Hi, the regional roads agency is about to tender for a drone that washes bridge piers, noise barriers and façades its lifts can't reach. It's soft washing with detergent, no high pressure. I want to offer a folding four-rotor spraying drone that carries its own 30 litres (30 kg), with no hose to the ground. Other agencies can call off the same contract, so plan for 1,000 a year. Price counts most in the scoring: factory cost has to stay under €4,500 without the battery. Their depots must be able to change a propeller or a whole arm with hand tools.

It has to hover for 9 minutes fully loaded on the pack we already buy: 53.2 V, 30 Ah, 242 by 97 mm, 330 mm high, 9.7 kg, good for 300 A, or 600 A for ten seconds. The pack goes straight down into its socket; it has a guide groove down each end and a lug on its front face for a catch. Keep the drone under 45 kg with the pack in and the tank empty, and give it at least 1.8 times its full weight in thrust for gusts. It takes off from one closed traffic lane, 3 m wide. Spray a fine rinse at 3 L/min and a wash at 8 L/min or more, and don't drip on traffic when it's off. Folded, with the propellers off, it must pass an 800 mm door and fit a van bay 1.1 m long. One person folds it, on ground that slopes up to 5°. An arm mustn't fold in flight because one lock has shaken loose, and the crew must see from outside when an arm isn't locked. It works in its own spray and gets hosed down afterwards.

We build farm sprayers, so use what we know. Two limits: our tank moulds can't hold metal inserts, and our tube bender goes no tighter than a 65 mm radius.

---

## What 70 kg in a 3 m lane asks for

I plan for 40 kg with the pack and 30 kg of water: 687 N, or 172 N per rotor in hover. The pack holds 53.2 × 30 = 1,596 Wh, so nine minutes allows at most 10.6 kW.

Other loads that shape the parts:

- Peak thrust is 370 N per rotor at 3,700 rpm, 660 mm from the fold pin: 244 N m. I set a proof load of 390 N m.
- A blade pulls about 6 kN at 3,700 rpm (0.185 kg at about 0.22 m).
- Full thrust draws about 118 A per arm at the 3,500 rpm cap, and 140 A at 3,700 rpm, for seconds only.

## The main choices

| Choice | Taken | Alternative | Why it loses |
|---|---|---|---|
| Rotor diameter | 1,091 mm | 900 mm | Hover needs about 11.5 kW, so the pack is empty after 8.3 min |
| Fold pins | Leaning 12° | Upright | The two arms on a side fold at one height and collide |
| Structure | Aluminium sections and castings, carbon only in the arm tubes | Carbon plate frame with milled joints | Cutting and milling work on every frame, against €4,500 |
| Spray | Spinning discs | Pressure nozzles | Drop size changes with flow; a disc's speed sets it separately |

The ideal hover power with 1,091 mm rotors is 4 × 172 N × 8.7 m/s = 6.0 kW. At 63 % from pack to air that is about 9.5 kW. The rotors stand on a 1,410 mm square, so the craft is 2.50 m wide over its discs.

The battery sits at the tail and the tank ahead of it. The pack's 9.7 kg × 171 mm behind the centre is largely balanced by the water's 30 kg × about 40 mm ahead of it. Empty, the pack alone moves the balance back about 42 mm, and the rear motors take that up.

## Rotors and their drive

In hover each motor must give 2.38 kW × 0.85 / 270 rad/s = 7.5 N m, against 8 N m rated. Peak thrust needs about 16 N m, against 17. Both margins are about 6 % on estimated efficiencies, and 4.7 kg more for boom and locks takes hover to 8.0 N m. The motor's heat must be measured at that weight, and a larger motor fitted if it runs too hot. These direct-drive outrunners need no gearbox. The shaft runs in two sealed 6002 bearings.

The blades are PBT-GF30, which stays stiff when wet, moulded over a brass root sleeve. Each folds on an 8 mm bolt held at both ends, by the hub and by a strap above.

## Arms that fold past each other and stay locked

Each arm is a 50 by 46 mm carbon tube. At the sleeve's mouth it sees 370 N × 540 mm = 200 N m, or 57 MPa. An aluminium tube of that size would add about 0.17 kg per arm.

The leaning pins lift the folded front arm and lower the rear one. Halfway along the frame their axes are about 104 mm apart.

The lean has a price. On a front arm, thrust pulls toward folding: 370 × sin 12° × 0.66 m = 51 N m. The rotor's reaction adds 16 N m. The latch hook is 83 mm from the pin and so carries about 800 N. It reaches 5 mm past the centre of its catch pin, and the load draws it shut. A sprung plunger then pins the lever to the frame. As the arm comes out, the lever's nose lifts the plunger, which drops into the lever only when the arm is right out and the hook is home. An arm that is nearly out but not locked therefore shows a knob standing 3 mm proud. Further back, the arm is plainly out of line.

## Leads through a moving joint

The harness runs through the joint inside a 14 mm braid. Folding rolls it onto a guide at 42 mm radius, three diameters. Over 134° that draws 98 mm out of the tube. A loose spiral in the tube holds the spare length, and a spring on a cord pulls it back, so the copper carries no pull.

The front arms' leads run on inside the side beams. All four arms plug into one sealed distribution board under the rear deck. Hover takes about 45 A per arm through 70 A plugs. Hoses of 8 mm run under the rear arms to the nozzles.

## Water without drips

Two pumps of 5 L/min lie at the tank's foot, each with a normally closed valve. At 3 bar the 5.5 mm seat needs 7 N, and the solenoid gives 10 N.

Throwing 2 L/min off an 86 mm disc at 15,000 rpm takes 0.033 kg/s × 1,571 rad/s × (0.043 m)² = 0.1 N m, the motor's rating. At 5 L/min the same torque allows 6,200 rpm and coarser drops.

## What each piece is made of

| Pieces | Material | Process | What it asks of the shape |
|---|---|---|---|
| Side beams, cross members | 6061, 6063 | Extrude, saw, drill; mill the beams | One section; screw ports in the members |
| Corner blocks, sleeves, pods, motor castings | A380 | Die-cast, machine the fits | Draft, even walls, cored slots |
| Hinge pins, shafts | Stainless 420 | Turn, harden, grind | Plain diameters |
| Hubs, latch levers | 7075 | Mill; laser and mill | Flat plates |
| Tank | HDPE | Rotational moulding | Ten blind bosses; inserts set hot afterwards |
| Covers | ASA | Injection moulding | 2.5 mm walls |
| Trays, forks, battery latch | PA6-GF30 | Injection moulding | Draft, thin ribs |
| Leg hoops | 6061 tube, 28 by 1.5 mm | Bend | 65 mm bends |
| Decks, brackets | 5052 | Laser, bend | Flat blanks |
| Nozzle bodies | 6061 | Turn | Round parts |

At 1,000 craft a year there are 4,000 arm joints and pods, so die-casting is cheaper than milling them from solid. The drive motors' stators and magnets, the nozzle motors, controllers, pumps, valves, carbon tubes, avionics and battery are bought.

## Standing on a slope with the arms half folded

With both front arms folded back and both rear arms out, the weight moves toward the tail. The bends would leave the skids' contact short, so each rubber pad runs on under its bend, to 335 mm from the centre.

## Building and servicing

1. Screw the frame together and fit the decks. Leave the distribution board and the front bay open.
2. Bolt on the landing gear and lower in the tank. Its slotted brackets take up moulding shrinkage.
3. Build each arm complete, hang it on its pin and plug it in.
4. Add the sensors, close the board's box, the trays and the front cover, then fit discs, propellers and battery.

A propeller comes off whole with four screws. An arm also comes off with hand tools, but the rear tray and the board's box must be opened to unplug it. On a rear arm the nozzle's lead and hose must come off too.

## Check against the brief

| Target | Verdict |
|---|---|
| 30 litres | To be tested: about 30.5 up to the low edge of the leaning filler mouths (10 in the shoulders, 20.5 below), so a tank that shrinks more than planned falls short |
| 9 min loaded hover | To be tested: 9.5 kW × 0.15 h uses 89 % of the pack, without the boom and second locks; 98 % if they add 4.7 kg, so their weight must be worked out against the charge that the pack really gives |
| Under 45 kg | To be weighed: estimate 40 kg without the boom and second locks |
| Thrust 1.8 × weight | To be tested: 1,324 / 687 = 1.93 at the 3,500 rpm cap, for seconds, down to 1.8 if the boom and second locks add 4.7 kg; 1,480 / 687 = 2.15, at about 560 A, if the cap is lifted to 3,700 rpm |
| 3 m lane | Fits for take-off: 2.50 m without the boom. Missed if a rotor fails: 0.25 m is left at each side, and a fall from 3 m (0.8 s) at 0.4 m/s sideways ends in the next lane |
| 3 and 8 L/min | Flow to be tested: rated for 4 fine and 10 coarse. Missed at the wall: the fine drops fall short without a boom |
| No drips | To be tested: valves shut without current, but they sit at the pumps, and the hose beyond them stays full; if that drips, each nozzle needs its own check valve |
| 800 mm door, 1.1 m bay | Met without the boom: about 720 by 980 mm, propellers off |
| Folding on 5° | To be tested, by one person alone: estimate 10°, or 8.5° without the pack |
| One lock shaken loose | Met for hook or plunger, missed if the keeper comes off |
| Lock visible | Not shown: near the end of the swing the knob stands only 3 mm proud, black on black, so its stem needs a bright ring and a trial with a crew; before that the arm is plainly out of line |
| Pack fit | Outline met: 242 mm between beams 270 mm apart; guided at both ends, latched, plugs in downward. Grooves, lug and plug are drawn to assumed sizes, with 0.2 mm play at each end, and must be checked against your pack |
| Hand-tool service | Met; an arm takes longer |
| Hosing down, own spray | To be tested, also with the detergent, which the agency must name: alkaline ones attack aluminium and the polycarbonate lamp lenses |
| €4,500 | Not costed; castings, extrusions and one tray for both ends serve it |

Weak spots:

- Both locks act on one lever and sit in one keeper, so the arm is freed if either breaks or the keeper comes off. No switch stops a take-off with an arm unlocked. Each joint needs a second lock from sleeve to block that holds 107 N m alone, 1.6 times its load as for the hinge ears. Its switch must bar a start until it is home, but never stop the motors in flight. Where the lock grips the two castings, and how its switch is wired, are to be worked out.
- Blade flutter is estimated to start above 4,200 rpm, not far over the 3,700 rpm that the parts are sized for, so the controllers cap the speed at 3,500 rpm. The blades need a whirl test before any flight, and the cap stays until one clears 3,700 rpm.
- The cast hinge ears need the 390 N m proof test.
- Four rotors leave no spare if one fails, so the flight controller fences the craft in over ground closed to people and traffic. The width of that ground has still to be worked out. The craft may fly only where its satellite fix holds, which has to be tried beside piers and under bridges.
- How well the discs wet a vertical wall in the downwash is still to be tried. A 0.1 mm drop thrown at 68 m/s flies about 0.4 m, short of the blade tips at 0.55 m. A boom must carry the spray past them; its nozzles and weight are to be worked out.

The model below has no second locks, no boom and no bright rings on the plungers. The locks must be in, the fence's width set, the hinge ears proof-tested and the blades whirl-tested, before any flight. Release also waits for the boom, the rings and the other tests named above, and for the craft to be weighed, measured and costed with locks and boom in.

design.py (build123d, millimetres) builds the pieces and their assembly, and ends with product, the parts list, where each made piece names the folder of its shop programs. Its other words: bodies: what moves as one, the first standing still; joins: how the copies of a body hold; joints: a tree, each at 0 in the pose drawn; stops: copies that meet at the end of a range; springs: their two ends; cables: drawn only; order: each copy with the way it comes from, and how far; show: about six seconds of the product at work; carries: the load of its use; yearly: how many are made in a year; spec: the ratings, loads, sizes and flows of such a product; drives: what moves each axis; tools: tool points with their payload; balances: it walks, flies, swims or balances. Part 1 of 5:

FILE: design.py
"""A folding 30 litre spraying quadcopter. The nose points to +y."""

from functools import cache
from math import acos, asin, atan2, cos, degrees, hypot, radians, sin, tan

from build123d import *


# ---------------------------------------------------------------- layout
ROTOR_OFFSET = 705  # each rotor, from both centre planes
ARM_HEIGHT = 585
ARM_ANGLE = 41  # from the cross axis
ARM_REACH = 606  # joint face to rotor axis
TUBE_D, TUBE_WALL = 50, 2
CORNERS = {"rear left": (-1, -1), "rear right": (1, -1), "front left": (-1, 1), "front right": (1, 1)}
ROTOR_POSE = (138, 15, 50, 136)
STOW_TURNS = (70, 70, 95, 95)  # each stowed hub, from its arm

# ---------------------------------------------------------------- centre frame
FRAME_HALF = 170
BEAM_H, BEAM_W, BEAM_WALL, BEAM_END = 60, 35, 4, 318
BEAM_INNER, BEAM_BOX, BEAM_PORT_R = 2.5, 190, 10  # the beam is a closed box against twist, and is milled open beyond this
FLANGE_LINE = 18  # screws in the beam's flanges, in from its back
BOLT_RISE = 19  # screws in its web, above and below the middle
END_MEMBER, MID_MEMBER = 306, -104
MEMBER_W, MEMBER_H, MEMBER_WEB, MEMBER_PORT = 18, 51.6, 3, 12
MEMBER_HALF, MIDDLE_HALF = FRAME_HALF - BEAM_WALL, FRAME_HALF - BEAM_W
HARNESS_X, HARNESS_Y = 148, 238  # where the harness runs in the beam, and leaves it
BEAM_GROMMET = (36, 32, BEAM_WALL, 1.2)  # hole, bore, grip and lip; an arm's plug passes it
FRAME_TOP, FRAME_BOTTOM = ARM_HEIGHT + BEAM_H / 2, ARM_HEIGHT - BEAM_H / 2

# ---------------------------------------------------------------- folding joint
FOLD_ROLL = 12  # the pin leans, so that front arms fold upward and rear arms downward
FOLD_FRONT, FOLD_REAR = 134, 131
PIN_AT, PIN_D = (-54, 42), 10  # from the middle of the joint face
BLOCK_EAR, BLOCK_EAR_R = (14, 22), 19  # for 240 N m at peak thrust, and 390 N m in proof
SLEEVE_EAR, EAR_R, ROOT_RIB = (24.05, 32), 16, (4.5, 36.5)
BUSH_D, BUSH_FLANGE, DISC_SPRING = 14, (20, 2), (20, 10.2, 1.2)
BLOCK_SIZE, BLOCK_CORNER, BLOCK_WALL, BLOCK_EDGE = 58, 24, 4, 2
BLOCK_FLANGE, BLOCK_SPAN, BLOCK_BOLT, BLOCK_RISE = 9, (140, 316), 150, 16
BARREL_FILLET, RIB_FILLET = 5, 4  # where the barrel, and the ears and the keeper's pad, stand on the flange
HEEL_SLOTS, HEEL_SLOT, EAR_SLOT_DEPTH = (32, 37.5, 38, 37.5, 32), (4.4, 10.4, 7.4), 11  # each one's reach; their width, pitch and depth
CABLE_BORE, SEAL_D, SEAL_SEAT, SEAL_WALL = 38, 46, 3, 1.6
HARNESS_D, HARNESS_SLOT = 14, (17, -34)  # the braid round an arm's leads; the width and end of the slot that it swings out through
DRUM_R, DRUM_W, DRUM_WALL = PIN_AT[1] - HARNESS_D / 2, 16, 3  # about the pin: the folded harness bends on three diameters
DRUM_TAIL, DRUM_TIE = (5, -72), -66
RETURN_D, RETURN_WIRE, RETURN_L = 8, 1, 212  # the spring that draws the harness back, as fitted, inside its eyes
SLEEVE_L, SLEEVE_MOUTH, SLEEVE_TAIL, SLEEVE_FLOOR = 66, 63, 57, 6
SLEEVE_SCREW, SLEEVE_SEAT = 56, 28.6
LINER_L, LINER_FLANGE, LINER_BORE = 66, 2, (41, 35)  # narrow where the screws end in its wall
TUBE_FROM = SLEEVE_FLOOR + LINER_FLANGE
CATCH_AT, CATCH_D = (-11, -41), 8
HOOK_PLAY, HOOK_REACH = 0.1, 5  # the keeper is slid in its screw holes to set the play
KEEPER_SEAT, KEEPER_SPAN, KEEPER_SCREWS = -31, (-44, -2), (-36, -25)
KEEPER_W, KEEPER_H, KEEPER_WALL, KEEPER_FLOOR, KEEPER_RAKE = 22, 34, 4.5, 3.5, 35
LATCH_AT, LATCH_PIN_D, LATCH_PIN_L, LATCH_T, CHEEK = (40, -39), 6, 26, 12, (6.5, 13.5)
LATCH_TAIL = (104, -39.5)  # the corner of the thumb end that meets the tube
LATCH_BACK, LEAD_ANGLE, LEAD_BEVEL = -69, 54, 3.5  # the hook's lead-in runs on to a nose, and its bevels lift the safety plunger
SAFETY_AT, SAFETY_THREAD, SAFETY_PIN, SAFETY_REACH, SAFETY_LIFT = (-9, -58), (8, 0.75), 4, 3, 4.5  # in the keeper
SPRING_X, SPRING_SEATS, SPRING_D, SPRING_WIRE, SPRING_FREE = 58, (-27.5, -41), 9, 1.2, 16
FORK_Y, FORK_T, FORK_R, FORK_HALF, FORK_JAW, FORK_RISE = 124, 20, 29, 38, 27, 8
FORK_BOLTS, FORK_HEEL, FORK_FOOT, FORK_RIB = (-2, 18), -14, 5, 3
FORK_LINER, FORK_LINER_W = 3, 16

# ---------------------------------------------------------------- drive pod; x outward from the rotor axis, z up from the tube's axis
POD_FROM, POD_TO, POD_R, POD_HALF, POD_TOP, POD_SPLIT = -184, 54, 28.5, 30, 38, 0.5
TUBE_END, TUBE_STOP = -95, (45, 3)  # against a shoulder of this bore and width
TUBE_L = ARM_REACH - TUBE_FROM + TUBE_END
POD_PIN, POD_PIN_D, POD_PIN_L, POD_BOSS = -140, 5, 55, (11, -32.5)  # the pin clocks the pod on its tube, and holds the harness spring
CLAMP_BOLTS = [(x, y) for x in (-172, -110) for y in (-34, 34)]
MOTOR_BOLTS = [(x, y) for x in (-27, 27) for y in (-33, 33)]
LUG_H = 12
ESC_TO, ESC_TOP, ESC_FLANGE, ESC_FINS, FIN_PITCH, FIN_H = -66, 58, 4, 9, 6, 8
ESC_CORNERS, ESC_EARS, ESC_EAR_D = [(x, y) for x in (-179, -70) for y in (-25, 25)], [(-124, y) for y in (-32, 32)], 8
ESC_SCREWS = ESC_CORNERS + ESC_EARS
ESC_BOSS, ESC_BOSS_D = (-173.5, 0), 14  # at the inner end of the fins
WELL_FLOOR, WELL_SLOTS, WELL_SLOT = 16, (-46, 0), 16  # slots drain the well under the motor and let air into it
PAD_D, PAD_Z = 48, -40
NOZZLE_BOLTS = [(x, y) for x in (-12, 12) for y in (-12, 12)]
LEAD_HOLE = 41
POD_GROMMET = (7, 4.2, 4, 1)
LAMP_D, LAMP_H, LAMP_BOARD_D, LAMP_SEAT = 62, 21, 43, -2
LAMP_SCREW, LAMP_SCREW_RISE = 51, 12  # along the pod, and degrees above its split

# ---------------------------------------------------------------- motor and propeller
MOTOR_D, BELL_TOP, YOKE_Z, YOKE_WALL, CAP_SPIGOT = 120, 93, (52, 82), 2, 3.5
FAN_VANES, FAN_OUTLET, VANE_T, VANE_FOOT = 18, 4, 2, 6  # under the cap: about 7 L/s through the coils in hover, out between cap and yoke
INLET_R, INLET_D, INLET_ANGLES, CARRIER_RIBS = 51, 9, (0, 15, 30, 75, 90, 105, 150), 6  # under the coils
STATOR_D, STATOR_BORE, STATOR_Z, STATOR_H, SLOTS = 111, 78, 60, 18, 36
MAGNETS, AIR_GAP = 42, 0.5
SHAFT_D, BEARING_D, BEARING_W, BEARING_Z = 15, 32, 9, (38, 74)  # bearing 6002-2RS
BEARING_TOP = BEARING_Z[1] + BEARING_W
PILOT_D, PILOT_H = 20, 3
END_WASHER, BEARING_SPRING, BLADE_SPRING = (18, 6.4, 1.6), (20.5, 15.5, 0.8), (24, 12.2, 1)  # outside, bore and fitted height
HUB_W, HUB_T, STRAP_W, STRAP_T, STRAP_HOLE = 40, 11, 20, 4, 8.4
HUB_BOLTS = [(x, y) for x in (-11, 11) for y in (-15, 15)]  # beside the strap, so that a propeller comes off whole
PIVOT_R, PIVOT_BUSH, ROOT_D, ROOT_T, WASHER_D, WASHER_T = 40, 12, 46, 12, 38, 1
ROOT_SLEEVE, ROOT_FLANGE, ROOT_KEYS = (16, 12.1), (40, 2), (8, 14.5, 4)  # moulded into the blade's eye; its holes' number, circle and size
FLUTE_W, FLUTE_SKIN, FLUTE_LINES = 2, 4, (-10.5, -3.5, 3.5, 10.5)  # under the shank
HUB_TOP = BELL_TOP + HUB_T
BLADE_Z = HUB_TOP + WASHER_T + ROOT_T / 2
STRAP_Z = BLADE_Z + ROOT_T / 2 + WASHER_T + BLADE_SPRING[2]
BLADE_SWING = (-115, 136)  # to the heads of the hub screws
BLADE_EDGE = 0.6  # the trailing edge's thickness
BLADE_CAMBER = 0.02  # of the chord; a rotor lifts 175 N at 2580 rpm and 370 N at 3700 rpm
# Against flutter the sections are as thick as they can be moulded, and the outer ones carry their mass forward. PBT-GF30 stays stiff when wet
# (E 9.5, G 2.4 GPa), and flutter lies above 4200 rpm
BLADE_ROWS = [  # radius, trailing edge, leading edge, pitch angle, thickness, rise; the shank leans up toward the cone that the blade flies on
    (46, -19, 19, 0, 10.6, 0), (64, -19, 18, 3, 10, 0.3), (84, -28, 19, 13, 8.4, 1), (106, -42, 23, 20, 6.6, 1.8),
    (134, -46, 25, 21, 6.1, 2.5), (175, -43, 27, 18, 6, 3), (230, -38, 27, 15, 5.9, 2), (300, -32, 26, 12, 5.8, -1),
    (370, -27, 23, 10, 5.6, -5), (440, -23, 19, 8, 4.8, -9.5), (495, -20, 14, 7, 3.3, -13.5), (525, -18, 9, 6, 2.5, -15.5),
    (540, -16, 2, 6, 2.1, -16.5), (545.5, -14, -4, 6, 1.8, -17)]

# ---------------------------------------------------------------- nozzle, in the pod's coordinates
ADAPTER_H, NOZZLE_FLANGE_D, NOZZLE_FLANGE_T = 18, 56, 10
STEM_D, STEM_BORE, STEM_L, STEM_THREAD, STEM_PITCH, STEM_END = 24, 13, 96, 20, 1.5, 10
CAN_D, CAN_H, CAN_WALL, CAN_NECK, CAN_SCREWS = 46, 35, 1.5, 8, 19
SEAM, FLANGE_SEAM, CAN_SEAM = (0.8, 0.5), 5, 32.6  # the seam's width and depth, and its height on the flange and on the can
CAN_NECK_D, NECK_SCREW, STEM_GROOVE = 28, 3.8, (8.6, 4.15)  # two screws hold the can in a groove of the stem
FEED_T, FEED_DROP, FEED_PORT = 11, 11, -5.5
SPIN_MOTOR, SPIN_SHAFT, SPIN_SCREWS = (34, 28), 5, 8
SPIN_SOCKET, SPIN_PLUG = (8, 6), (11, 26)  # inside the stem
DISC_D, DISC_RIBS, DISC_HUB = 86, 24, 12
HUB_INSERT, HUB_BOSS, HUB_GROOVE, SPIN_COLLAR, SPIN_FLAT, DISC_WASHER = 9, 15, (7.6, 2), 7, 2, (9, 4.3, 0.8)
COUPLING_X, COUPLING_SIZE = -62, (10, 38)  # joins the nozzle's lead to the harness, inside the pod
FLANGE_Z = PAD_Z - ADAPTER_H - NOZZLE_FLANGE_T
CAN_Z = FLANGE_Z - STEM_L - CAN_NECK - CAN_H  # the can's rim
DISC_Z = CAN_Z - FEED_T - 3
HOSE_D, TIES = 8, (-350, -225)

# ---------------------------------------------------------------- landing gear
LEG_D, LEG_WALL = 28, 1.5
LEG_BEND = 65  # the tube bender's tightest radius
LEG_TOP, LEG_FOOT = (140, 250), (268, 346)  # at the frame's underside; at the skid's corner
FOOT_D, FOOT_L, FOOT_Y = 42, 40, 248
HEEL_W, HEEL_Y = 22, 335  # each pad runs on under the bend, so that the craft stands with any of its arms folded
BRACE_D, BRACE_WALL, BRACE_Z = 20, 1.5, 267
STUB_D, STUB_BORE, STUB_HEEL, STUB_L, STUB_SCREW, BRACE_GAP = 25, 20.25, 9, 66, 54, 22
SOCKET_T, SOCKET_L, SOCKET_GAP, SOCKET_BOLTS, SOCKET_PIN = 6, 58, 11, 33, 38

# ---------------------------------------------------------------- decks, covers and trays, as at the tail
DECK_T, DECK_FROM = 3, -223
DECK_TOP = FRAME_TOP + DECK_T
DECK_SCREWS = (240, 293)
COVER_WALL = 2.5
TAIL_SCREWS, NOSE_SCREWS = ([(s * x, y) for s in (-1, 1) for x, y in ((wide, -234), (90, -340))] for wide in (126, 114))  # the covers'
TAIL_Y, TAIL_HALF, TAIL_CORNER = -365, 110, -330
COVER_HALF, WING_H, CROWN_HALF, CROWN_H = 181, 16, 108, (20, 29)
NOSE_H = (30, 38)
CONE_AT, CONE_D, CONE_H = (140, -280), (36, 22), 39
TRAY_LIP, TRAY_DRAFT, TRAY_SCREW, TAB_W = 45, 2, -18, 24
TRAY_DEPTH = DECK_T + BEAM_H
TRAY_BOLT, TRAY_HOLE = 304, (56, -323)  # the holes take the sensor bracket at the nose, and drain the tail
TRAY_ACCESS = 9  # over the front cover's screws, which go in last
TRAY_NOTCH = (46, -319, -42)  # half width, reach and top of the notch in its chin
FOAM_T, FOAM_GAP, FOAM_W = 3, 2, 6  # gaskets, free and squeezed
BAY_HALF, BAY_FRONT, BAY_WALL = 141, -352, 1.8  # the sealed bay under the front cover
BREATHER_AT, BREATHER_THREAD, BREATHER_FLATS, BREATHER_L = (-66, 282), (20, 1.5), 24, 9  # in the bay's floor
BOARD_SIZE, BOARD_Y, BOARD_T, BOARD_DROP = (160, 62), -260, 2.4, 12
BOARD_SCREWS = [(x, -25) for x in (-46, 46)]
BOX_SIZE, BOX_WALL, BOX_DRAFT, BOX_SCREWS = (218, 72, 57), 2.5, 1, (115, 30)
BOX_NOTCH, SEAL_LAP, SEAL_SQUEEZE, SIGNAL_DROP = (26, 43), 2, 0.8, 36  # for the harness seal: half width and depth; its lap and squeeze; its lower holes
PLUG_PINS, PLUG_PITCH, PLUG_ROWS, PLUG_SIZE = 58, 13, (-13, 13), (50, 25, 13)  # for the rear and the front arms
PLUG_HEEL, PLUG_FACE, PLUG_CONTACT = 6, 16, (7, 11)  # a socket's body, behind and before its pins
POD_HEADERS, TRUNK_HEADER, NOSE_HEADER, SPRAY_HEADER, BUS_HEADER = (46, (-12, 7)), (27, -3), (-44, 23), (-30, -4), (44, 23)
POWER_D, SIGNAL_D, TRUNK_D = 4.5, 4, 5  # leads
COAX_HOLE, NOSE_HOLE = (121, -272), (112, 272)
COAX_GROMMET, NOSE_GROMMET = (6, 3, DECK_T, 1.2), (26, 22, DECK_T, 1.2)
SOCKET_AT, SOCKET_SIZE, SOCKET_POSTS, SOCKET_SCREWS = -240, (96, 28, 30), (-30, -12, 12, 30), 42
POST_D, DATA_POST, SOCKET_FEET, SOCKET_SEAL = 10, (-7, 5.5), 6, (1.5, 1.2)  # its gasket free and squeezed
SOCKET_BLADE, PACK_NOSE, NOSE_PLAY = (3, 12, 14), (84, 19, 16), 1.5  # the blades float as far as the nose has play in its well
TERMINAL_WASHER = (11, 5.3, 1.2)
SENSOR_T, SENSOR_FRONT, SENSOR_DROP, SENSOR_HALF = 3, 336, 72, 68
RADAR_SIZE, RADAR_EARS, CAMERA_EARS, SENSOR_X, SENSOR_Z = (56, 50, 18), 34, 21, (-24, 46), -40
RADAR_SADDLE, AERIAL_AT = 2, (52, 282)
LEG_TIES, BRACE_TIE, SENSOR_LEAD_D = (110, 230), 100, 3  # the height radar's lead

# ---------------------------------------------------------------- battery
BATTERY_SIZE, BATTERY_Y, BATTERY_Z, BATTERY_HANDLE, HANDLE_Y = (242, 97, 300), -171.5, 388, 30, 16
BATTERY_SEAM, GROOVE_DEPTH, GROOVE_FLARE = 276, 6, (5, 7, 30)  # the grooves' mouths widen across and along, over this height
PLUG_BEVEL, PLUG_SCREWS = 6, ((-31, -8), (31, -8), (-20, 19))  # on the pack's plug
GUIDE_W, GUIDE_T, GUIDE_SCREWS, GUIDE_PLAY, GUIDE_HORN = 50, 4, 14, (0.2, 0.3), (3, 6, 14)  # a rail's top tapers across and along
CATCH_W, CATCH_T, CATCH_SCREWS, CATCH_H, CATCH_TOP, CATCH_BARB = 32, 4, 10, 62, 100, 3.5  # the battery's latch

# ---------------------------------------------------------------- tank; from the middle of its shoulders' underside
TANK_Y, TANK_WALL, TANK_ROUND, TANK_BLEND = 70, 3, 10, 2
TANK_HALF, TANK_REAR, TANK_TOP, TANK_EAVE, TANK_RIDGE = 168, -162, 148, 98, 96
TANK_FRONT, TANK_WAIST, TANK_KNEE, TANK_HEEL = 125, 131, -95, -331
FOOT_SIZE, TANK_BOTTOM = (196, 64), -360
CAP_AT, CAP_LEAN, CAP_D, CAP_H, CAP_RIBS = (150, 145), 35, 114, 22, 20
NECK_D, NECK_PITCH, NECK_H, MOUTH_D, CAP_WALL, VENT_D = 98, 3, 19, 88, 3, 5
NECK_LIP, NECK_PLAY = 3, 1
SEAL_T, SEAL_GAP = 2.5, 2  # rubber seals, free and squeezed
OUTLET_D, OUTLET_L = 40, 16
PUMP_Z, PUMP_X, PUMP_D, PUMP_L, PUMP_INLET, PUMP_SCREWS = -398, 36, 52, 92, 18, (38, 72)
DRAIN_D, DRAIN_PITCH, DRAIN_L, STRAINER_D, STRAINER_SEAT = 32, 1.5, 11, 22, 6
VALVE_THREAD, VALVE_L, VALVE_AXIS, VALVE_SEAT, VALVE_STROKE, VALVE_COIL = (10, 1, 8), 46, 15, 5, 2.5, (26, 14, 40)
PLATE_T, PLATE_INSERTS = 2, (62, -342)
BRACKET_Y, BRACKET_DROP, BRACKET_W = (-120, 85), 24, 24
BEAM_SLOT, TANK_SLOT, PLATE_HOLE, EAR_HOLE = (10.5, 4.5), (10.5, 8.5), 8, 6.5  # they take up the 1 % that the moulded tank strays
BEAM_WASHER, TANK_WASHER = (12, 4.3, 1), (15, 5.3, 2)
INSERT_D, INSERT_L, INSERT_FLANGE, INSERT_POCKET = 9.6, 11, 1, (9, 14.5)  # the pocket as moulded
METER_X, SPRAY_X, UNIT_EARS, SPRAY_SIZE = 45, -45, 34, (56, 70, 22)

X, Y, Z = Vector(1, 0, 0), Vector(0, 1, 0), Vector(0, 0, 1)
ON_BASE = (Align.CENTER, Align.CENTER, Align.MIN)
CUT = Mode.SUBTRACT


# ================================================================ sketching tools
def outline(points, plane=Plane.XY, grow=0):
    """A face through (u, v) or (u, v, corner radius), offset outward by grow."""
    area = sum(a[0] * b[1] - a[1] * b[0] for a, b in zip(points, [*points[1:], points[0]]))
    points = list(points) if area > 0 else list(points)[::-1]
    corners = []
    for before, here, after in zip([points[-1], *points], points, [*points[1:], points[0]]):
        a, b = (Vector(q[0] - p[0], q[1] - p[1]).normalized() for p, q in ((before, here), (here, after)))
        spot = Vector(here[0], here[1]) + (a + b).cross(Z) * (grow / (1 + a.dot(b)))
        turn = atan2(a.cross(b).Z, a.dot(b))
        if len(here) == 2 or not here[2]:
            corners.append([spot])
            continue
        radius = max(here[2] + (grow if turn > 0 else -grow), 0.6)
        lead = radius * tan(abs(turn) / 2)
        corners.append([spot - a * lead, spot + (b - a).normalized() * (radius / cos(turn / 2) - radius), spot + b * lead])
    edges = []
    for corner, following in zip(corners, [*corners[1:], corners[0]]):
        if len(corner) == 3:
            edges.append(Edge.make_three_point_arc(*corner))
        if (following[0] - corner[-1]).length > 1e-6:
            edges.append(Edge.make_line(corner[-1], following[0]))
    return Face(Wire(edges)).transform_shape(plane.reverse_transform)


def oblong(u0, u1, v0, v1, radius=0):
    return [(u0, v0, radius), (u1, v0, radius), (u1, v1, radius), (u0, v1, radius)]


def both_sides(half):
    """An outline from its right half."""
    return [*half, *[(-p[0], *p[1:]) for p in reversed(half)]]


def level(z):
    return Plane.XY.offset(z)


def across(x):
    return Plane.YZ.offset(x)


def section(profile):
    """A half section (radius, z), to be revolved about z."""
    return outline(profile, Plane.XZ)


def facing(at, way):
    """The place whose z axis points along way."""
    return Plane(at, z_dir=way).location


def axis_of(place, way=Z):
    return (place * Pos(way)).position - place.position


def spot(place, *at):
    return (place * Pos(*at)).position


def rod(a, b, d, d_end=None):
    """A round bar from a to b, tapered if it has two diameters."""
    a, b = Vector(a), Vector(b)
    if d_end is None:
        return Solid.make_cylinder(d / 2, (b - a).length, Plane(a, z_dir=b - a))
    return Solid.make_cone(d / 2, d_end / 2, (b - a).length, Plane(a, z_dir=b - a))


def post(at, z0, z1, d, d_end=None):
    return rod((*at, z0), (*at, z1), d, d_end)


def brick(x0, x1, y0, y1, z0, z1):
    return Solid.make_box(x1 - x0, y1 - y0, z1 - z0, Plane((x0, y0, z0)))


def drafted(points, z0, z1, draft, grow=0, plane=Plane.XY):
    """A prism that narrows from z0 to z1 by the draft angle."""
    ends = ((z0, grow), (z1, grow - abs(z1 - z0) * tan(radians(draft))))
    return Solid.make_loft([outline(points, plane.offset(z), g).outer_wire() for z, g in ends], ruled=True)


def blended(shape, other, radius):
    both = shape.fuse(other).solids()[0]
    return both.fillet(radius, new_edges(shape, other, combined=both)) if radius else both


def hole(at, along, d, depth, **more):
    return {"at": Vector(at), "along": Vector(along).normalized(), "d": d, "depth": depth, **more}


def tapped(at, along, size, depth, through=True):
    """A coarse metric thread of that depth; the drill goes on past it."""
    pitch = {3: 0.5, 4: 0.7, 5: 0.8, 6: 1, 8: 1.25}[size]
    tap_depth = depth + 2.5 * pitch * through
    return hole(at, along, round(size - pitch, 2), tap_depth + 2 * pitch + 0.3 * size, tap=size, tap_depth=tap_depth)


def reamed(at, along, d, depth):
    return hole(at, along, round(d - (0.3 if d <= 13 else 0.25), 2), depth + 0.3 * d + 2, ream=d)


def drill(holes):
    """Cuts a table of holes, with the drill's point, from the part in hand."""
    tools = []
    for h in holes:
        r, depth = h["d"] / 2, h["depth"]
        point = 0 if h.get("angle") == 180 else r / tan(radians(59))
        wide = h.get("tap", h.get("ream", h["d"])) / 2
        side = [(wide, -1)]
        if sink := h.get("countersink"):
            side = [(sink / 2 + 1, -1), (wide, sink / 2 - wide)]
        if wide > r:
            side += [(wide, step := h.get("tap_depth", depth - point - 0.5)), (r, step)]
        profile = [(0, -1), *side, (r, depth - point), (0, depth)]
        tools.append(Solid.revolve(section(profile), 360, Axis.Z).moved(facing(h["at"], h["along"])))
    add(tools, mode=CUT)


def mirrored(holes, flip):
    return [{**h, **{key: Vector(*(a * b for a, b in zip(h[key], flip))) for key in ("at", "along")}} for h in holes]


def ring(count, radius, start=0):
    return [(radius * cos(radians(a)), radius * sin(radians(a))) for a in (start + k * 360 / count for k in range(count))]


# ================================================================ frames of reference
HEADINGS = [degrees(atan2(sy * sin(radians(ARM_ANGLE)), sx * cos(radians(ARM_ANGLE)))) for sx, sy in CORNERS.values()]
PODS = [Pos(sx * ROTOR_OFFSET, sy * ROTOR_OFFSET, ARM_HEIGHT) * Rot(0, 0, h) for (sx, sy), h in zip(CORNERS.values(), HEADINGS)]
TUBE_ROLLS = (FOLD_ROLL, 180 - FOLD_ROLL)
ROOTS = [pod * Pos(-ARM_REACH, 0, 0) for pod in PODS]
# In a hinge's frame x runs out along the arm, y to the side that it folds to, z along the pin.
HINGES = [root * Rot(FOLD_ROLL * sy if sx != sy else 180 - FOLD_ROLL * sy, 0, 0) for root, (sx, sy) in zip(ROOTS, CORNERS.values())]
FOLDS = [FOLD_FRONT if sy > 0 else FOLD_REAR for _, sy in CORNERS.values()]
ROTORS = [Pos(pod.position) * Rot(0, 0, pose) for pod, pose in zip(PODS, ROTOR_POSE)]
SENSES = [sx * sy for sx, sy in CORNERS.values()]  # 1: anticlockwise from above
BEAMS = [Pos(s * FRAME_HALF, 0, ARM_HEIGHT) for s in (-1, 1)]
BEAM_IN_BLOCK, HINGE_IN_BLOCK = ROOTS[1].inverse() * BEAMS[1], ROOTS[1].inverse() * HINGES[1]
ENDS = [Pos(0, 0, DECK_TOP) * Rot(0, 0, a) for a in (0, 180)]  # tail, nose
TANK = Pos(0, TANK_Y, FRAME_TOP)
FILLERS = [Pos(s * CAP_AT[0], 0, CAP_AT[1]) * Rot(0, s * CAP_LEAN, 0) for s in (-1, 1)]
MOUTH = -CAP_WALL - SEAL_GAP  # a neck's rim, below the top of its cap
CHEST_ENDS = Vector(0, TANK_FRONT, TANK_KNEE), Vector(0, FOOT_SIZE[1] / 2 - 12, TANK_HEEL - 11)
CHEST_UP = (CHEST_ENDS[0] - CHEST_ENDS[1]).normalized()
CHEST = Plane(CHEST_ENDS[0] - CHEST_UP * 75, x_dir=-X, z_dir=CHEST_UP.cross(X)).location  # the tank's sloping front
SENSORS = Pos(0, 0, DECK_TOP - TRAY_DEPTH - COVER_WALL)
LATCH_SWING = round(degrees(asin((-TUBE_D / 2 - LATCH_AT[1]) / hypot(LATCH_TAIL[0] - LATCH_AT[0], LATCH_TAIL[1] - LATCH_AT[1]))
                            - atan2(LATCH_TAIL[1] - LATCH_AT[1], LATCH_TAIL[0] - LATCH_AT[0])), 1)

LEG_HEAD = Vector(LEG_TOP[0], -LEG_TOP[1], FRAME_BOTTOM)  # the rear right leg
LEG_HEEL = Vector(LEG_FOOT[0], -LEG_FOOT[1], FOOT_D / 2)
LEG_WAY = (LEG_HEEL - LEG_HEAD).normalized()
LEG_LEAN = LEG_WAY.get_angle(X)
BRACE_END = LEG_HEAD + LEG_WAY * ((BRACE_Z - FRAME_BOTTOM) / LEG_WAY.Z)
BRACE_NORMAL = LEG_WAY.cross(X).normalized()  # square to leg and brace
MIDDLE_TOP = ARM_HEIGHT + MEMBER_H / 2


def on_leg(v, sx, sy):
    """A point or direction of the rear right leg, carried over to another."""
    return Vector(v.X * sx, -v.Y * sy, v.Z)


def stub_place(sx, sy):
    return Plane(on_leg(BRACE_END, sx, sy), x_dir=X * -sx, z_dir=(X * -sx).cross(on_leg(LEG_WAY, sx, sy))).location


BRACES = [stub_place(-1, sy) * Pos(BRACE_END.X, 0, 0) for sy in (-1, 1)]


def parked(corner):
    """Where the folded arm of a right-hand corner crosses its fork: out from the beam, and off the beam's middle."""
    folded = HINGES[corner] * Pos(*PIN_AT) * Rot(0, 0, FOLDS[corner]) * Pos(-PIN_AT[0], -PIN_AT[1])
    way, y = axis_of(folded, X), -FORK_Y * list(CORNERS.values())[corner][1]
    at = folded.position + way * ((y - folded.position.Y) / way.Y)
    return at.X - FRAME_HALF + 0.6, abs(at.Z - ARM_HEIGHT)


# ================================================================ centre frame
def across_beam(y, z, outer, inner):
    """A screw's hole in one wall, and one for its head and key in the other."""
    return [hole((0, y, z), -X, outer, 8), hole((-BEAM_W, y, z), X, inner, 7)]


BEAM_OUTSIDE = oblong(-BEAM_W, 0, -BEAM_H / 2, BEAM_H / 2)
BEAM_ROOM = oblong(BEAM_INNER - BEAM_W, -BEAM_WALL, BEAM_WALL - BEAM_H / 2, BEAM_H / 2 - BEAM_WALL)
BEAM_HOLES = [
    *[hole((0, s * HARNESS_Y, 0), -X, BEAM_GROMMET[0], 8, angle=180) for s in (-1, 1)],
    *[hole((0, y, z), -X, 6.6, 8) for y in (-END_MEMBER, END_MEMBER) for z in (-BOLT_RISE, BOLT_RISE)],
    *[h for z in (-BOLT_RISE, BOLT_RISE) for h in across_beam(MID_MEMBER, z, 11, 6.6)],
    *[h for y in (-BLOCK_BOLT, BLOCK_BOLT) for z in (-BLOCK_RISE, BLOCK_RISE) for h in across_beam(y, z, 6.6, 11)],
    *[h for s in (-1, 1) for z in FORK_BOLTS for h in across_beam(s * FORK_Y, -s * z, 5.5, 9.5)],
    *[tapped((-FLANGE_LINE, s * y, BEAM_H / 2), -Z, 4, BEAM_WALL) for s in (-1, 1) for y in DECK_SCREWS],
    *[tapped((-FLANGE_LINE, BATTERY_Y + s * GUIDE_SCREWS, BEAM_H / 2), -Z, 4, BEAM_WALL) for s in (-1, 1)],
    *[hole((-FLANGE_LINE, s * LEG_TOP[1] + k * SOCKET_BOLTS, -BEAM_H / 2), Z, 6.6, 8) for s in (-1, 1) for k in (-1, 1)],
    *[tapped((-FLANGE_LINE, TANK_Y + y, -BEAM_H / 2), Z, 4, BEAM_WALL) for y in BRACKET_Y],
    *[tapped((-FLANGE_LINE - 8, s * TRAY_BOLT, -BEAM_H / 2), Z, 3, BEAM_WALL) for s in (-1, 1)],
]


@cache
def make_right_beam():
    inner = BEAM_H / 2 - BEAM_WALL
    with BuildPart() as beam:
        extrude(outline(BEAM_OUTSIDE, Plane.XZ), BEAM_END, both=True)
        extrude(outline(BEAM_ROOM, Plane.XZ), BEAM_END, both=True, mode=CUT)
        for ends in ((BEAM_BOX, BEAM_END + 20), (-BEAM_END - 20, -BEAM_BOX)):
            extrude(outline(oblong(*ends, -inner, inner, BEAM_PORT_R), across(-BEAM_W)), BEAM_INNER, dir=X, mode=CUT)
        drill(BEAM_HOLES)
    return beam.part


def other_hand(shape, about):
    with BuildPart() as piece:
        add(shape.mirror(about), clean=False)
    return piece.part


def make_left_beam():
    return other_hand(make_right_beam(), Plane.YZ)


PORT_FOOT = BOLT_RISE - MEMBER_PORT / 2
MEMBER_SECTION = both_sides([
    (MEMBER_W / 2, -MEMBER_H / 2), (MEMBER_W / 2, -MEMBER_H / 2 + 3), (MEMBER_PORT / 2, -MEMBER_H / 2 + 4), (MEMBER_PORT / 2, -PORT_FOOT - 3),
    (MEMBER_WEB / 2, -PORT_FOOT + 1), (MEMBER_WEB / 2, PORT_FOOT - 1),
    (MEMBER_PORT / 2, PORT_FOOT + 3), (MEMBER_PORT / 2, MEMBER_H / 2 - 4), (MEMBER_W / 2, MEMBER_H / 2 - 3), (MEMBER_W / 2, MEMBER_H / 2)])
CATCH_HOLES = [tapped((s * CATCH_SCREWS, 0, MEMBER_H / 2), -Z, 4, 6) for s in (-1, 1)]


def member_holes(half):
    return [tapped((s * half, 0, z), X * -s, 6, 22, through=False) for s in (-1, 1) for z in (-BOLT_RISE, BOLT_RISE)]


def member(half, holes=()):
    with BuildPart() as bar:
        with BuildSketch(Plane.YZ):
            add(outline(MEMBER_SECTION))
            with GridLocations(0, 2 * BOLT_RISE, 1, 2):
                Circle(2.5, mode=CUT)  # screw ports, at the core size of M6
        extrude(amount=half, both=True)
        drill([*member_holes(half), *holes])
    return bar.part


def make_cross_member():
    return member(MEMBER_HALF)


def make_middle_member():
    return member(MIDDLE_HALF, CATCH_HOLES)


# ================================================================ folding joint
def rib(plan, rows):
    """A rib along x with that plan, between heights given as (x, z0, z1), so that it has draft along x."""
    side = [*[(x, z0) for x, z0, _ in rows], *[(x, z1) for x, _, z1 in reversed(rows)]]
    return Solid.extrude(outline(plan, level(-40)), Z * 80).intersect(Solid.extrude(outline(side, Plane.XZ.offset(80)), Y * 160)).solids()[0]


def pair(solid):
    return [solid, solid.mirror(Plane.XY)]


def block_barrel(wall=0):
    """The block's barrel, or with a wall the room in it; both widen toward the beam."""
    half = BLOCK_SIZE / 2
    return drafted(oblong(-half, half, -half, half, BLOCK_CORNER), -(wall or BLOCK_EDGE), -170, -1 if wall else -0.8, -wall, Plane.YZ)


def harness_slot():
    """Through the barrel's wall between the ears, and open at the joint face."""
    half, end = HARNESS_SLOT[0] / 2, HARNESS_SLOT[1]
    slot = outline([(end, -half, half - 0.5), (end, half, half - 0.5), (5, half + 1), (5, -half - 1)], Plane.XZ.offset(-10))
    return Solid.extrude(slot, Y * 24).moved(HINGE_IN_BLOCK)


def off_beam(shape, height):
    """What stands more than so high off the beam's face."""
    return shape.split(Plane(spot(BEAM_IN_BLOCK, height, 0, 0), z_dir=axis_of(BEAM_IN_BLOCK, X))).solids()[0]


def on_flange(shape, radius):
    """The flange with a barrel, ear or pad blended into it. Its edges have draft, and the lower one widens under the ear."""
    plate = brick(0, BLOCK_FLANGE, -BLOCK_SPAN[1], 0, -90, 90).moved(BEAM_IN_BLOCK)
    edges = outline([(1, -31), (1, 31), (-190, 33), (-190, -41), (-150, -40, 20), (-112, -32.2, 20)], Plane.XZ.offset(120))
    return blended(plate, off_beam(shape, BLOCK_FLANGE - 1), radius).intersect(Solid.extrude(edges, Y * 240)).solids()[0]


def block_slots():
    """In the flange's back, under the ears and the barrel's heel. They run along the load, so the flange keeps its depth and no place is thick."""
    width, pitch, depth = HEEL_SLOT
    ear = rib([(-175, 20), (-175, 66), (-110, 63), (-90, 23)], [(-175, BLOCK_EAR[0] + 1.5, BLOCK_EAR[1] - 1.1), (-90, BLOCK_EAR[0] + 3.1, BLOCK_EAR[1] - 2.7)])
    slots = [(slot.moved(HINGE_IN_BLOCK), EAR_SLOT_DEPTH) for slot in pair(ear)]
    for k, reach in enumerate(HEEL_SLOTS):
        plan = oblong(-reach, -10, -width / 2, width / 2, width / 2 - 0.3)
        slots.append((drafted(plan, -90, -50, 0.6, 0, Plane.YZ).moved(Pos(0, 0, (k - len(HEEL_SLOTS) // 2) * pitch)), depth))
    return [slot.intersect(brick(-1, deep, -400, 0, -60, 60).moved(BEAM_IN_BLOCK)).solids()[0] for slot, deep in slots]


@cache
def block_casting():
    """The rear right block; x along the arm, z up. Its ears run out as ribs toward the far bolts."""
    px, py = PIN_AT
    ear = [(-175, 15), (-175, py + BLOCK_EAR_R + 10), (px + BLOCK_EAR_R / 2, py + BLOCK_EAR_R - 0.8, BLOCK_EAR_R), (-17, 20), (-17, 15)]
    rows = [(-175, BLOCK_EAR[0] - 0.9, BLOCK_EAR[1] + 1.4), (-17, BLOCK_EAR[0] + 0.55, BLOCK_EAR[1] - 0.05)]
    upper, lower = (solid.moved(HINGE_IN_BLOCK) for solid in pair(rib(ear, rows)))
    pad = drafted(oblong(KEEPER_SEAT - 0.3, -20, -KEEPER_W / 2, KEEPER_W / 2, 2), -0.5, -100, -0.8, 0, Plane.YZ).moved(HINGE_IN_BLOCK)
    with BuildPart() as block:
        add(on_flange(block_barrel(), BARREL_FILLET))
        for solid in (upper, lower, pad):
            add(on_flange(solid, RIB_FILLET))
        add(off_beam(lower, BLOCK_FLANGE / 2))  # it leans out past the flange's edge
        nose = oblong(-BLOCK_SIZE / 2, BLOCK_SIZE / 2, -BLOCK_SIZE / 2, BLOCK_SIZE / 2, BLOCK_CORNER)
        add(drafted(nose, -BLOCK_EDGE, 0.5, 40, 0, Plane.YZ))  # a bevel, and stock on the joint face
        with Locations(BEAM_IN_BLOCK):
            add(brick(-1, 40, -BLOCK_SPAN[0], 10, -60, 60), mode=CUT)
        add([block_barrel(BLOCK_WALL), rod((-6, 0, 0), (1, 0, 0), CABLE_BORE + 0.8, CABLE_BORE), harness_slot(), *block_slots()], mode=CUT)
    return block.part


def carried(place, holes):
    return [{**h, "at": spot(place, h["at"]), "along": axis_of(place, h["along"])} for h in holes]


BLOCK_HOLES = [
    *carried(BEAM_IN_BLOCK, [hole((0, -y, s * z), X, 6.6, BLOCK_FLANGE + 3) for y, z in ((BLOCK_BOLT, BLOCK_RISE), (END_MEMBER, BOLT_RISE)) for s in (-1, 1)]),
    *carried(HINGE_IN_BLOCK, [reamed((*PIN_AT, BLOCK_EAR[1]), -Z, BUSH_D, 2 * BLOCK_EAR[1] + 1),
                              *[tapped((x, KEEPER_SEAT, 0), Y, 5, 6) for x in KEEPER_SCREWS]]),
]
EAR_FLAT = (PIN_AT[0] - 13, 32, 8)  # the milled flat on each ear: its depth along x, where its run-out starts, its radius


@cache
def make_right_block():
    floor, start, radius = EAR_FLAT
    with BuildPart() as block:
        add(block_casting())
        add(brick(0, 1, -40, 40, -40, 40), mode=CUT)
        with Locations(HINGE_IN_BLOCK):
            flat = oblong(start - radius, 80, BLOCK_EAR[1], BLOCK_EAR[1] + 2 * radius, radius)
            add(pair(Solid.extrude(outline(flat, across(floor)), X * -floor)), mode=CUT)
            add(brick(KEEPER_SPAN[0] - 1, 1, KEEPER_SEAT - 16, KEEPER_SEAT, -20, 20), mode=CUT)
        drill(BLOCK_HOLES)
    return block.part


def make_left_block():
    return other_hand(make_right_block(), Plane.XZ)


KEEPER_SECTION = both_sides([(KEEPER_W / 2, 0), (KEEPER_W / 2, KEEPER_H), (KEEPER_W / 2 - KEEPER_WALL, KEEPER_H), (KEEPER_W / 2 - KEEPER_WALL, KEEPER_FLOOR)])
KEEPER_HOLES = [
    reamed((CATCH_AT[0], KEEPER_W / 2, KEEPER_SEAT - CATCH_AT[1]), -Y, CATCH_D, KEEPER_W + 1),
    *[hole((x, 0, 0), Z, 5.5, 6) for x in KEEPER_SCREWS],
    *[hole((SAFETY_AT[0], s * KEEPER_W / 2, KEEPER_SEAT - SAFETY_AT[1]), Y * -s, SAFETY_THREAD[0] - SAFETY_THREAD[1], KEEPER_WALL + 6, tap=SAFETY_THREAD[0],
           tap_depth=KEEPER_WALL + 2, pitch=SAFETY_THREAD[1]) for s in (-1, 1)],  # the safety plunger goes into the wall that lies on top
]


def make_latch_keeper():
    """A channel that carries the catch pin and the safety plunger; z points away from the block."""
    with BuildPart() as keeper:
        extrude(outline(KEEPER_SECTION, across(KEEPER_SPAN[0])), KEEPER_SPAN[1] - KEEPER_SPAN[0], dir=X)
        split(bisect_by=Plane((KEEPER_SPAN[0], 0, 0), z_dir=axis_of(Rot(0, KEEPER_RAKE, 0), X)))
        drill(KEEPER_HOLES)
    return keeper.part


EAR_CREST, EAR_WAIST, EAR_STOCK = (PIN_AT[0] + 4, PIN_AT[1] + EAR_R), 54, 0.72  # the sleeve's ears are widest beside the pin


def sleeve_core():
    return rod((SLEEVE_FLOOR + 0.5, 0, 0), (SLEEVE_L + 1, 0, 0), TUBE_D - 2.4, TUBE_D - 0.5)


def seal_seat():
    return rod((-1, 0, 0), (SEAL_SEAT, 0, 0), SEAL_D + 0.3, SEAL_D)


@cache
def sleeve_casting():
    px, py = PIN_AT
    lx, ly = LATCH_AT
    inner, outer = SLEEVE_EAR
    ear = [(0, -3), (0, 24.5, 13), (px - EAR_R, py - EAR_R, EAR_R - 1), (px - EAR_R, py + EAR_R - 0.3, EAR_R - 1), EAR_CREST,
           (0, EAR_WAIST), (48, 14, 3), (48, -1, 3)]
    cheek = [(0, -20), (0, ly - 12), (lx + 6, ly - 8.5, 8), (lx + 13, -20)]
    with BuildPart() as sleeve:
        revolve(outline([(0, 0), (0, SLEEVE_MOUTH / 2), (14, SLEEVE_MOUTH / 2 - 0.4), (SLEEVE_L, SLEEVE_TAIL / 2, 1), (SLEEVE_L, 0)]), Axis.X)
        add(pair(rib(ear, [(-72, inner - 0.07, outer + 0.07), (0, inner - EAR_STOCK, outer + EAR_STOCK), (50, inner + 0.2, outer - 5)])))
        add(pair(rib([(0, 14), (0, 22.6), (36, 19.2), (42, 14)], [(0, 14, inner + 1), (44, 16, inner + 1)])))  # ties each ear to the barrel
        add(pair(rod((ROOT_RIB[0], 16.5, outer + 0.3), (50, 16.5, outer + 0.3), 10, 12)), mode=CUT)  # flutes thin the roots behind their ribs
        add(pair(drafted([(-5, 29), (5, ROOT_RIB[1], 8), (16.5, ROOT_RIB[1], 4), (23, outer), (23, 29)], 0, ROOT_RIB[0], 0.7, 0, Plane.YZ)))
        add(drafted(oblong(20, EAR_WAIST - 6, -inner - 2, inner + 2), 0, 4.5, 3, 0, Plane.YZ))  # the wall between the ears
        add(pair(rib(cheek, [(0, *CHEEK), (55, CHEEK[0] + 0.9, CHEEK[1] - 1)])))
        add(rod((0, 0, 0), (-16, 0, 0), SLEEVE_MOUTH + 0.4, SLEEVE_MOUTH + 2), mode=CUT)  # room for the block between the ears' fillets
        add([sleeve_core(), rod((-1, 0, 0), (SLEEVE_FLOOR + 2, 0, 0), CABLE_BORE, CABLE_BORE + 0.8), seal_seat()], mode=CUT)
    return sleeve.part


SCREW_WAYS = [Vector(0, y, z) for y, z in ring(4, 1, 45)]
SLEEVE_HOLES = [
    reamed((*PIN_AT, SLEEVE_EAR[1]), -Z, PIN_D, 2 * SLEEVE_EAR[1] + 1),
    reamed((*LATCH_AT, CHEEK[1] - 0.7), -Z, LATCH_PIN_D, 2 * CHEEK[1]),
    *[hole(X * SLEEVE_SCREW + way * SLEEVE_SEAT, -way, 4.5, 7, countersink=9) for way in SCREW_WAYS],
]
BORE_D = TUBE_D + 0.1  # bond line for the tube
EAR_ROOT = PIN_AT[0] + 25  # the ears are milled as far as this

def make_arm_sleeve():
    inner, outer = SLEEVE_EAR
    with BuildPart() as sleeve:
        add(sleeve_casting())
        revolve(outline([(SLEEVE_FLOOR, 0), (SLEEVE_FLOOR, BORE_D / 2), (SLEEVE_L - 0.5, BORE_D / 2), (SLEEVE_L + 0.5, BORE_D / 2 + 1), (SLEEVE_L + 0.5, 0)]),
                Axis.X, mode=CUT)
        add([brick(-80, EAR_ROOT, 20, 60, -inner, inner), *pair(brick(-80, EAR_ROOT, 20, 60, outer, 40))], mode=CUT)
        add(rod((SPRING_X, SPRING_SEATS[0], 0), (SPRING_X, SPRING_SEATS[0] - 4, 0), SPRING_D + 0.5), mode=CUT)  # the spring's seat
        drill(SLEEVE_HOLES)
    return sleeve.part


def make_arm_tube():
    """Four holes at the root, and one for the pod's pin for each lean of the hinge."""
    downs = [axis_of(Rot(-roll, 0, 0), -Z) for roll in TUBE_ROLLS]
    with BuildPart() as tube:
        add(rod((0, 0, 0), (TUBE_L, 0, 0), TUBE_D))
        add(rod((0, 0, 0), (TUBE_L, 0, 0), TUBE_D - 2 * TUBE_WALL), mode=CUT)
        drill([hole(X * (SLEEVE_SCREW - TUBE_FROM) + way * TUBE_D / 2, -way, 4.2, 6) for way in SCREW_WAYS])
        drill([hole(X * (TUBE_L - TUBE_END + POD_PIN) + way * TUBE_D / 2, -way, POD_PIN_D + 0.15, 6) for way in downs])
    return tube.part


def turned(profile, holes=()):
    with BuildPart() as piece:
        revolve(section(profile), Axis.Z)
        if holes:
            drill(holes)
    return piece.part


LINER_R = TUBE_D / 2 - TUBE_WALL - 0.05
LINER_OUTSIDE = [(LINER_R - 0.5, LINER_L), (LINER_R, LINER_L - 0.5), (LINER_R, LINER_FLANGE), (TUBE_D / 2 - 0.2, LINER_FLANGE), (TUBE_D / 2 - 0.2, 0)]
LINER_INSIDE = [(LINER_BORE[0] / 2, 0), (LINER_BORE[0] / 2, 30), (LINER_BORE[1] / 2, 42), (LINER_BORE[1] / 2, 56), (LINER_R - 1.5, LINER_L)]
LINER_HOLES = [tapped((x * LINER_R, y * LINER_R, SLEEVE_SCREW - SLEEVE_FLOOR), (-x, -y, 0), 4, 5.5) for x, y in ring(4, 1, 45)]


def make_tube_liner():
    """Its flange stops on the tube's end; it is pinned in line through the holes and bonded before the sleeve goes on. Ramps lead the harness through."""
    return turned(LINER_OUTSIDE + LINER_INSIDE, LINER_HOLES)


PIN_L, PIN_R, PIN_HEAD, PIN_FLATS = 2 * SLEEVE_EAR[1] + DISC_SPRING[2], PIN_D / 2 - 0.01, (16, 3), 13
PIN_HOLES = [tapped((0, 0, -PIN_L), Z, 6, 13, through=False)]


def make_hinge_pin():
    """Hardened and ground. Its end screw draws the head down on the disc spring, which closes the sleeve's ears on the bushes' flanges."""
    head_r, head_h = PIN_HEAD[0] / 2, PIN_HEAD[1]
    with BuildPart() as pin:
        revolve(section([(0, -PIN_L), (PIN_R - 0.5, -PIN_L), (PIN_R, 0.5 - PIN_L), (PIN_R, 0), (head_r, 0),
                         (head_r, head_h - 0.5), (head_r - 0.5, head_h), (0, head_h)]), Axis.Z)
        add([brick(-10, 10, y, y + 5, 1, 5) for y in (PIN_FLATS / 2, -PIN_FLATS / 2 - 5)], mode=CUT)  # spanner flats
        drill(PIN_HOLES)
    return pin.part


def make_joint_seal():
    """A diaphragm that wipes the braid as it slides, and keeps spray out of the tube."""
    spigot, rim, lip = CABLE_BORE / 2 - 0.05, SEAL_D / 2 - 0.2, HARNESS_D / 2
    return turned([(spigot - SEAL_WALL, SEAL_SEAT - SLEEVE_FLOOR), (spigot, SEAL_SEAT - SLEEVE_FLOOR), (spigot, 0), (rim, 0), (rim, SEAL_WALL), (lip, SEAL_WALL),
                   (lip, SEAL_WALL - 0.8), (spigot - SEAL_WALL, 0)])


DRUM_END, DRUM_TAIL_Y = FOLD_FRONT - 90 + 6, (HARNESS_D + DRUM_TAIL[0]) / 2 + 0.2


@cache
def make_harness_guide():
    """The folding harness rolls onto its rim, and is tied to its tail. Its web straddles the barrel's wall, and the hinge pin goes through its hub."""
    (px, py), hub, (d, end) = PIN_AT, BLOCK_EAR[0] - 0.2, DRUM_TAIL
    inner, notch = DRUM_R - DRUM_WALL, HARNESS_SLOT[1] + 0.2
    rim = [(inner, 0), (inner + 0.1, DRUM_W / 2), (DRUM_R - 0.1, DRUM_W / 2, 0.8), (DRUM_R, 0), (DRUM_R - 0.1, -DRUM_W / 2, 0.8), (inner + 0.1, -DRUM_W / 2)]
    tip = Vector(PIN_AT) + Vector(*ring(1, DRUM_R + 5, DRUM_END - 3)[0])
    web = [(px + 1, 0), (0, 0), (0, tip.Y), (tip.X, tip.Y), (px - 5, py + 5), (px - 5, 31.1), (notch, 31.1), (notch, 25.5), (px + 6, 25.5, 3), (px + 1, 14)]
    with BuildPart() as guide:
        with BuildSketch():
            add(outline(web))
            with Locations(PIN_AT):
                Circle(inner + 1, mode=Mode.INTERSECT)
        extrude(amount=DRUM_WALL / 2, both=True)
        with Locations(PIN_AT):
            add(Solid.revolve(section(rim), DRUM_END + 90, Axis.Z).rotate(Axis.Z, -90))
        add([*pair(post(PIN_AT, 0, hub, PIN_D + 2 * DRUM_WALL + 0.4, PIN_D + 2 * DRUM_WALL)), rod((px + 4, DRUM_TAIL_Y, 0), (end, DRUM_TAIL_Y, 0), d),
             rod((end, DRUM_TAIL_Y + 1, 0), (end - 2, DRUM_TAIL_Y + 1, 0), d + 1.6)])
        add(pair(post(PIN_AT, 0, hub, PIN_D + 0.3, PIN_D + 0.6)), mode=CUT)
    return guide.part


RETURN_EYE = RETURN_D / 2 - RETURN_WIRE + 0.2


def make_harness_spring():
    """Along x from the inside of one eye to the inside of the other; its coils are drawn as a tube."""
    with BuildPart() as spring:
        ends = X * (RETURN_EYE + 2), X * (RETURN_L - RETURN_EYE - 2)
        add(rod(*ends, RETURN_D))
        add(rod(*ends, RETURN_D - 2 * RETURN_WIRE), mode=CUT)
        with Locations((RETURN_EYE, 0), (RETURN_L - RETURN_EYE, 0)):
            Torus(RETURN_EYE + RETURN_WIRE / 2, RETURN_WIRE / 2, rotation=(0, 0, 90))
    return spring.part


def make_hinge_bush():
    """The bevel on its flange leads the sleeve's ears on."""
    r, seat, length, (flange, t) = PIN_D / 2 + 0.01, BUSH_D / 2 + 0.015, BLOCK_EAR[1] - BLOCK_EAR[0], BUSH_FLANGE
    return turned([(r, -length), (seat - 0.4, -length), (seat, 0.8 - length), (seat, 0), (flange / 2, 0), (flange / 2, t - 1), (flange / 2 - 1.5, t), (r, t)])


HOOK_X, HOOK_TIP, HOOK_BAR = CATCH_AT[0] - CATCH_D / 2 - HOOK_PLAY, CATCH_AT[1] + HOOK_REACH, CATCH_AT[1] - CATCH_D / 2 - 0.8


LEAD_FROM, LEAD_WAY = Vector(HOOK_X - 2, HOOK_TIP), -Vector(*ring(1, 1, LEAD_ANGLE)[0])
LEAD_L = (LATCH_BACK - HOOK_TIP) / LEAD_WAY.Y


def lever_outline(stock=0):
    """Hook with its lead-in, nose, back, thumb end, belly, and the heel that rests on the sleeve. The hook's load draws it shut."""
    return [(HOOK_X + stock, HOOK_BAR, 1), (HOOK_X + stock, HOOK_TIP), (LEAD_FROM.X, HOOK_TIP, 0.6), ((LEAD_FROM + LEAD_WAY * LEAD_L).X, LATCH_BACK, 1),
            (-22, LATCH_BACK, 20), (62, -45.5, 20), (102, -45.5, 8), (116, -53, 2), (120, -48, 2), LATCH_TAIL, (70, -35.7), (50, -33), (42, -31.5, 5),
            (24, -33, 3), (12, -SLEEVE_MOUTH / 2, 1), (5, -SLEEVE_MOUTH / 2, 1), (-1, HOOK_BAR, 3)]


LEVER_HOLES = [reamed((*LATCH_AT, LATCH_T), -Z, LATCH_PIN_D + 0.2, LATCH_T + 1), hole((*SAFETY_AT, LATCH_T), -Z, SAFETY_PIN + 0.8, LATCH_T + 3),
               hole((SPRING_X, SPRING_SEATS[1] + 7.5, LATCH_T / 2), -Y, SPRING_D + 0.5, 7.5, angle=180)]


def make_latch_lever():
    with BuildPart() as lever:
        extrude(outline(lever_outline()), LATCH_T, dir=Z)
        lead_in = Plane(LEAD_FROM - LEAD_WAY * 8 + Z * LATCH_T / 2, x_dir=Z.cross(LEAD_WAY), z_dir=LEAD_WAY)
        for s in (-1, 1):  # the lever works either way up
            bevel = [(-1, s * (LATCH_T / 2 - LEAD_BEVEL - 1)), (LEAD_BEVEL + 1, s * (LATCH_T / 2 + 1)), (-1, s * (LATCH_T / 2 + 1))]
            extrude(outline(bevel, lead_in), LEAD_L + 16, dir=LEAD_WAY, mode=CUT)
        drill(LEVER_HOLES)
    return lever.part


def bush(outer, bore, length):
    return turned(oblong(bore / 2, outer / 2, 0, length))


SAFETY_SEAT, SAFETY_HEX, SAFETY_COLLAR = KEEPER_W / 2, 4, (-3.5, -2)


def make_safety_body():
    with BuildPart() as body:
        with BuildSketch():
            RegularPolygon(5, 6, major_radius=False)
        extrude(amount=SAFETY_HEX)
        add(post((0, 0), -KEEPER_WALL, 0, SAFETY_THREAD[0]))
        add([post((0, 0), -KEEPER_WALL, SAFETY_HEX, SAFETY_PIN + 0.06), post((0, 0), SAFETY_COLLAR[0], SAFETY_COLLAR[1] + SAFETY_LIFT, 6)], mode=CUT)
    return body.part


def make_safety_plunger():
    """The second lock, which pins the lever to the frame. The lever's nose lifts it before the hook meets the catch pin, and it rides on the lever
    with its knob proud; its hole comes under it only with the arm right out and the hook home."""
    r, tip, (low, high), knob = SAFETY_PIN / 2, LATCH_T / 2 - SAFETY_REACH - SAFETY_SEAT, SAFETY_COLLAR, SAFETY_HEX + 0.2
    return turned([(0, tip), (r - 0.5, tip), (r, tip + 0.5), (r, low), (2.9, low), (2.9, high), (r, high), (r, knob), (4, knob), (4, knob + 1.8), (6, knob + 3.3),
                   (6, knob + 5.8, 1), (0, knob + 5.8)])


def make_latch_spring():
    return bush(SPRING_D, SPRING_D - 2 * SPRING_WIRE, SPRING_SEATS[0] - SPRING_SEATS[1])


FORK_HOLES = [hole((0, z, 0), X, 5.5, FORK_FOOT + 3) for z in FORK_BOLTS]


def fork_slot(corner):
    return Pos(*parked(corner)) * Rot(0, 0, FORK_RISE)


@cache
def fork_moulding(corner):
    """A parking fork in its own plane: x out from the beam, y toward the folded arm."""
    cx, cy = parked(corner)
    tip, low, high = cx + FORK_JAW, cy - FORK_HALF, cy + FORK_HALF
    body = [(0, FORK_HEEL), (12, FORK_HEEL, 4), (tip, low - 2, 3), (tip, high + 2, 3), (cx - 36, high + 2, 4), (0, BEAM_H / 2)]
    window = [(FORK_FOOT, -10, 1.5), (13, -10, 1.5), (23, -4, 1.5), (23, 25, 1.5), (12, 33, 1.5), (FORK_FOOT, 27, 1.5)]
    slot = oblong(-FORK_R, 80, -FORK_R, FORK_R, FORK_R - 0.5)
    face, web = FORK_T / 2, FORK_RIB / 2
    with BuildPart() as pockets:
        add(drafted(body, face, web, 1, -FORK_RIB))
        add([drafted(window, face, web, -1, FORK_RIB), drafted(slot, face, web, -1, FORK_RIB).moved(fork_slot(corner))], mode=CUT)
        with Locations((cx - FORK_R - 20, cy - FORK_R)), Locations(Rot(0, 0, -45), Rot(0, 0, 35)):
            add(drafted(oblong(-70, 70, -web, web), face, web, -1), mode=CUT)
    with BuildPart() as half:
        add(drafted(body, 0, face, 0.6))
        add([drafted(window, 0, face, -0.6), drafted(slot, 0, face, -0.6).moved(fork_slot(corner))], mode=CUT)
        add([pocket for pocket in pockets.part.solids() if pocket.volume > 30], mode=CUT)
        with Locations(*[(FORK_FOOT, y + s * 5.1) for y, s in zip(FORK_BOLTS, (1, -1))]):
            add(drafted(oblong(-1, 5, -1, 1, 0.7), 0, face, 0.6))  # keeps each nut from turning
        mirror(about=Plane.XY)
    return half.part


def parking_fork(corner):
    with BuildPart() as fork:
        add(fork_moulding(corner))
        drill(FORK_HOLES)
    return fork.part


def make_upper_fork():
    return parking_fork(3)


def make_lower_fork():
    return parking_fork(1)
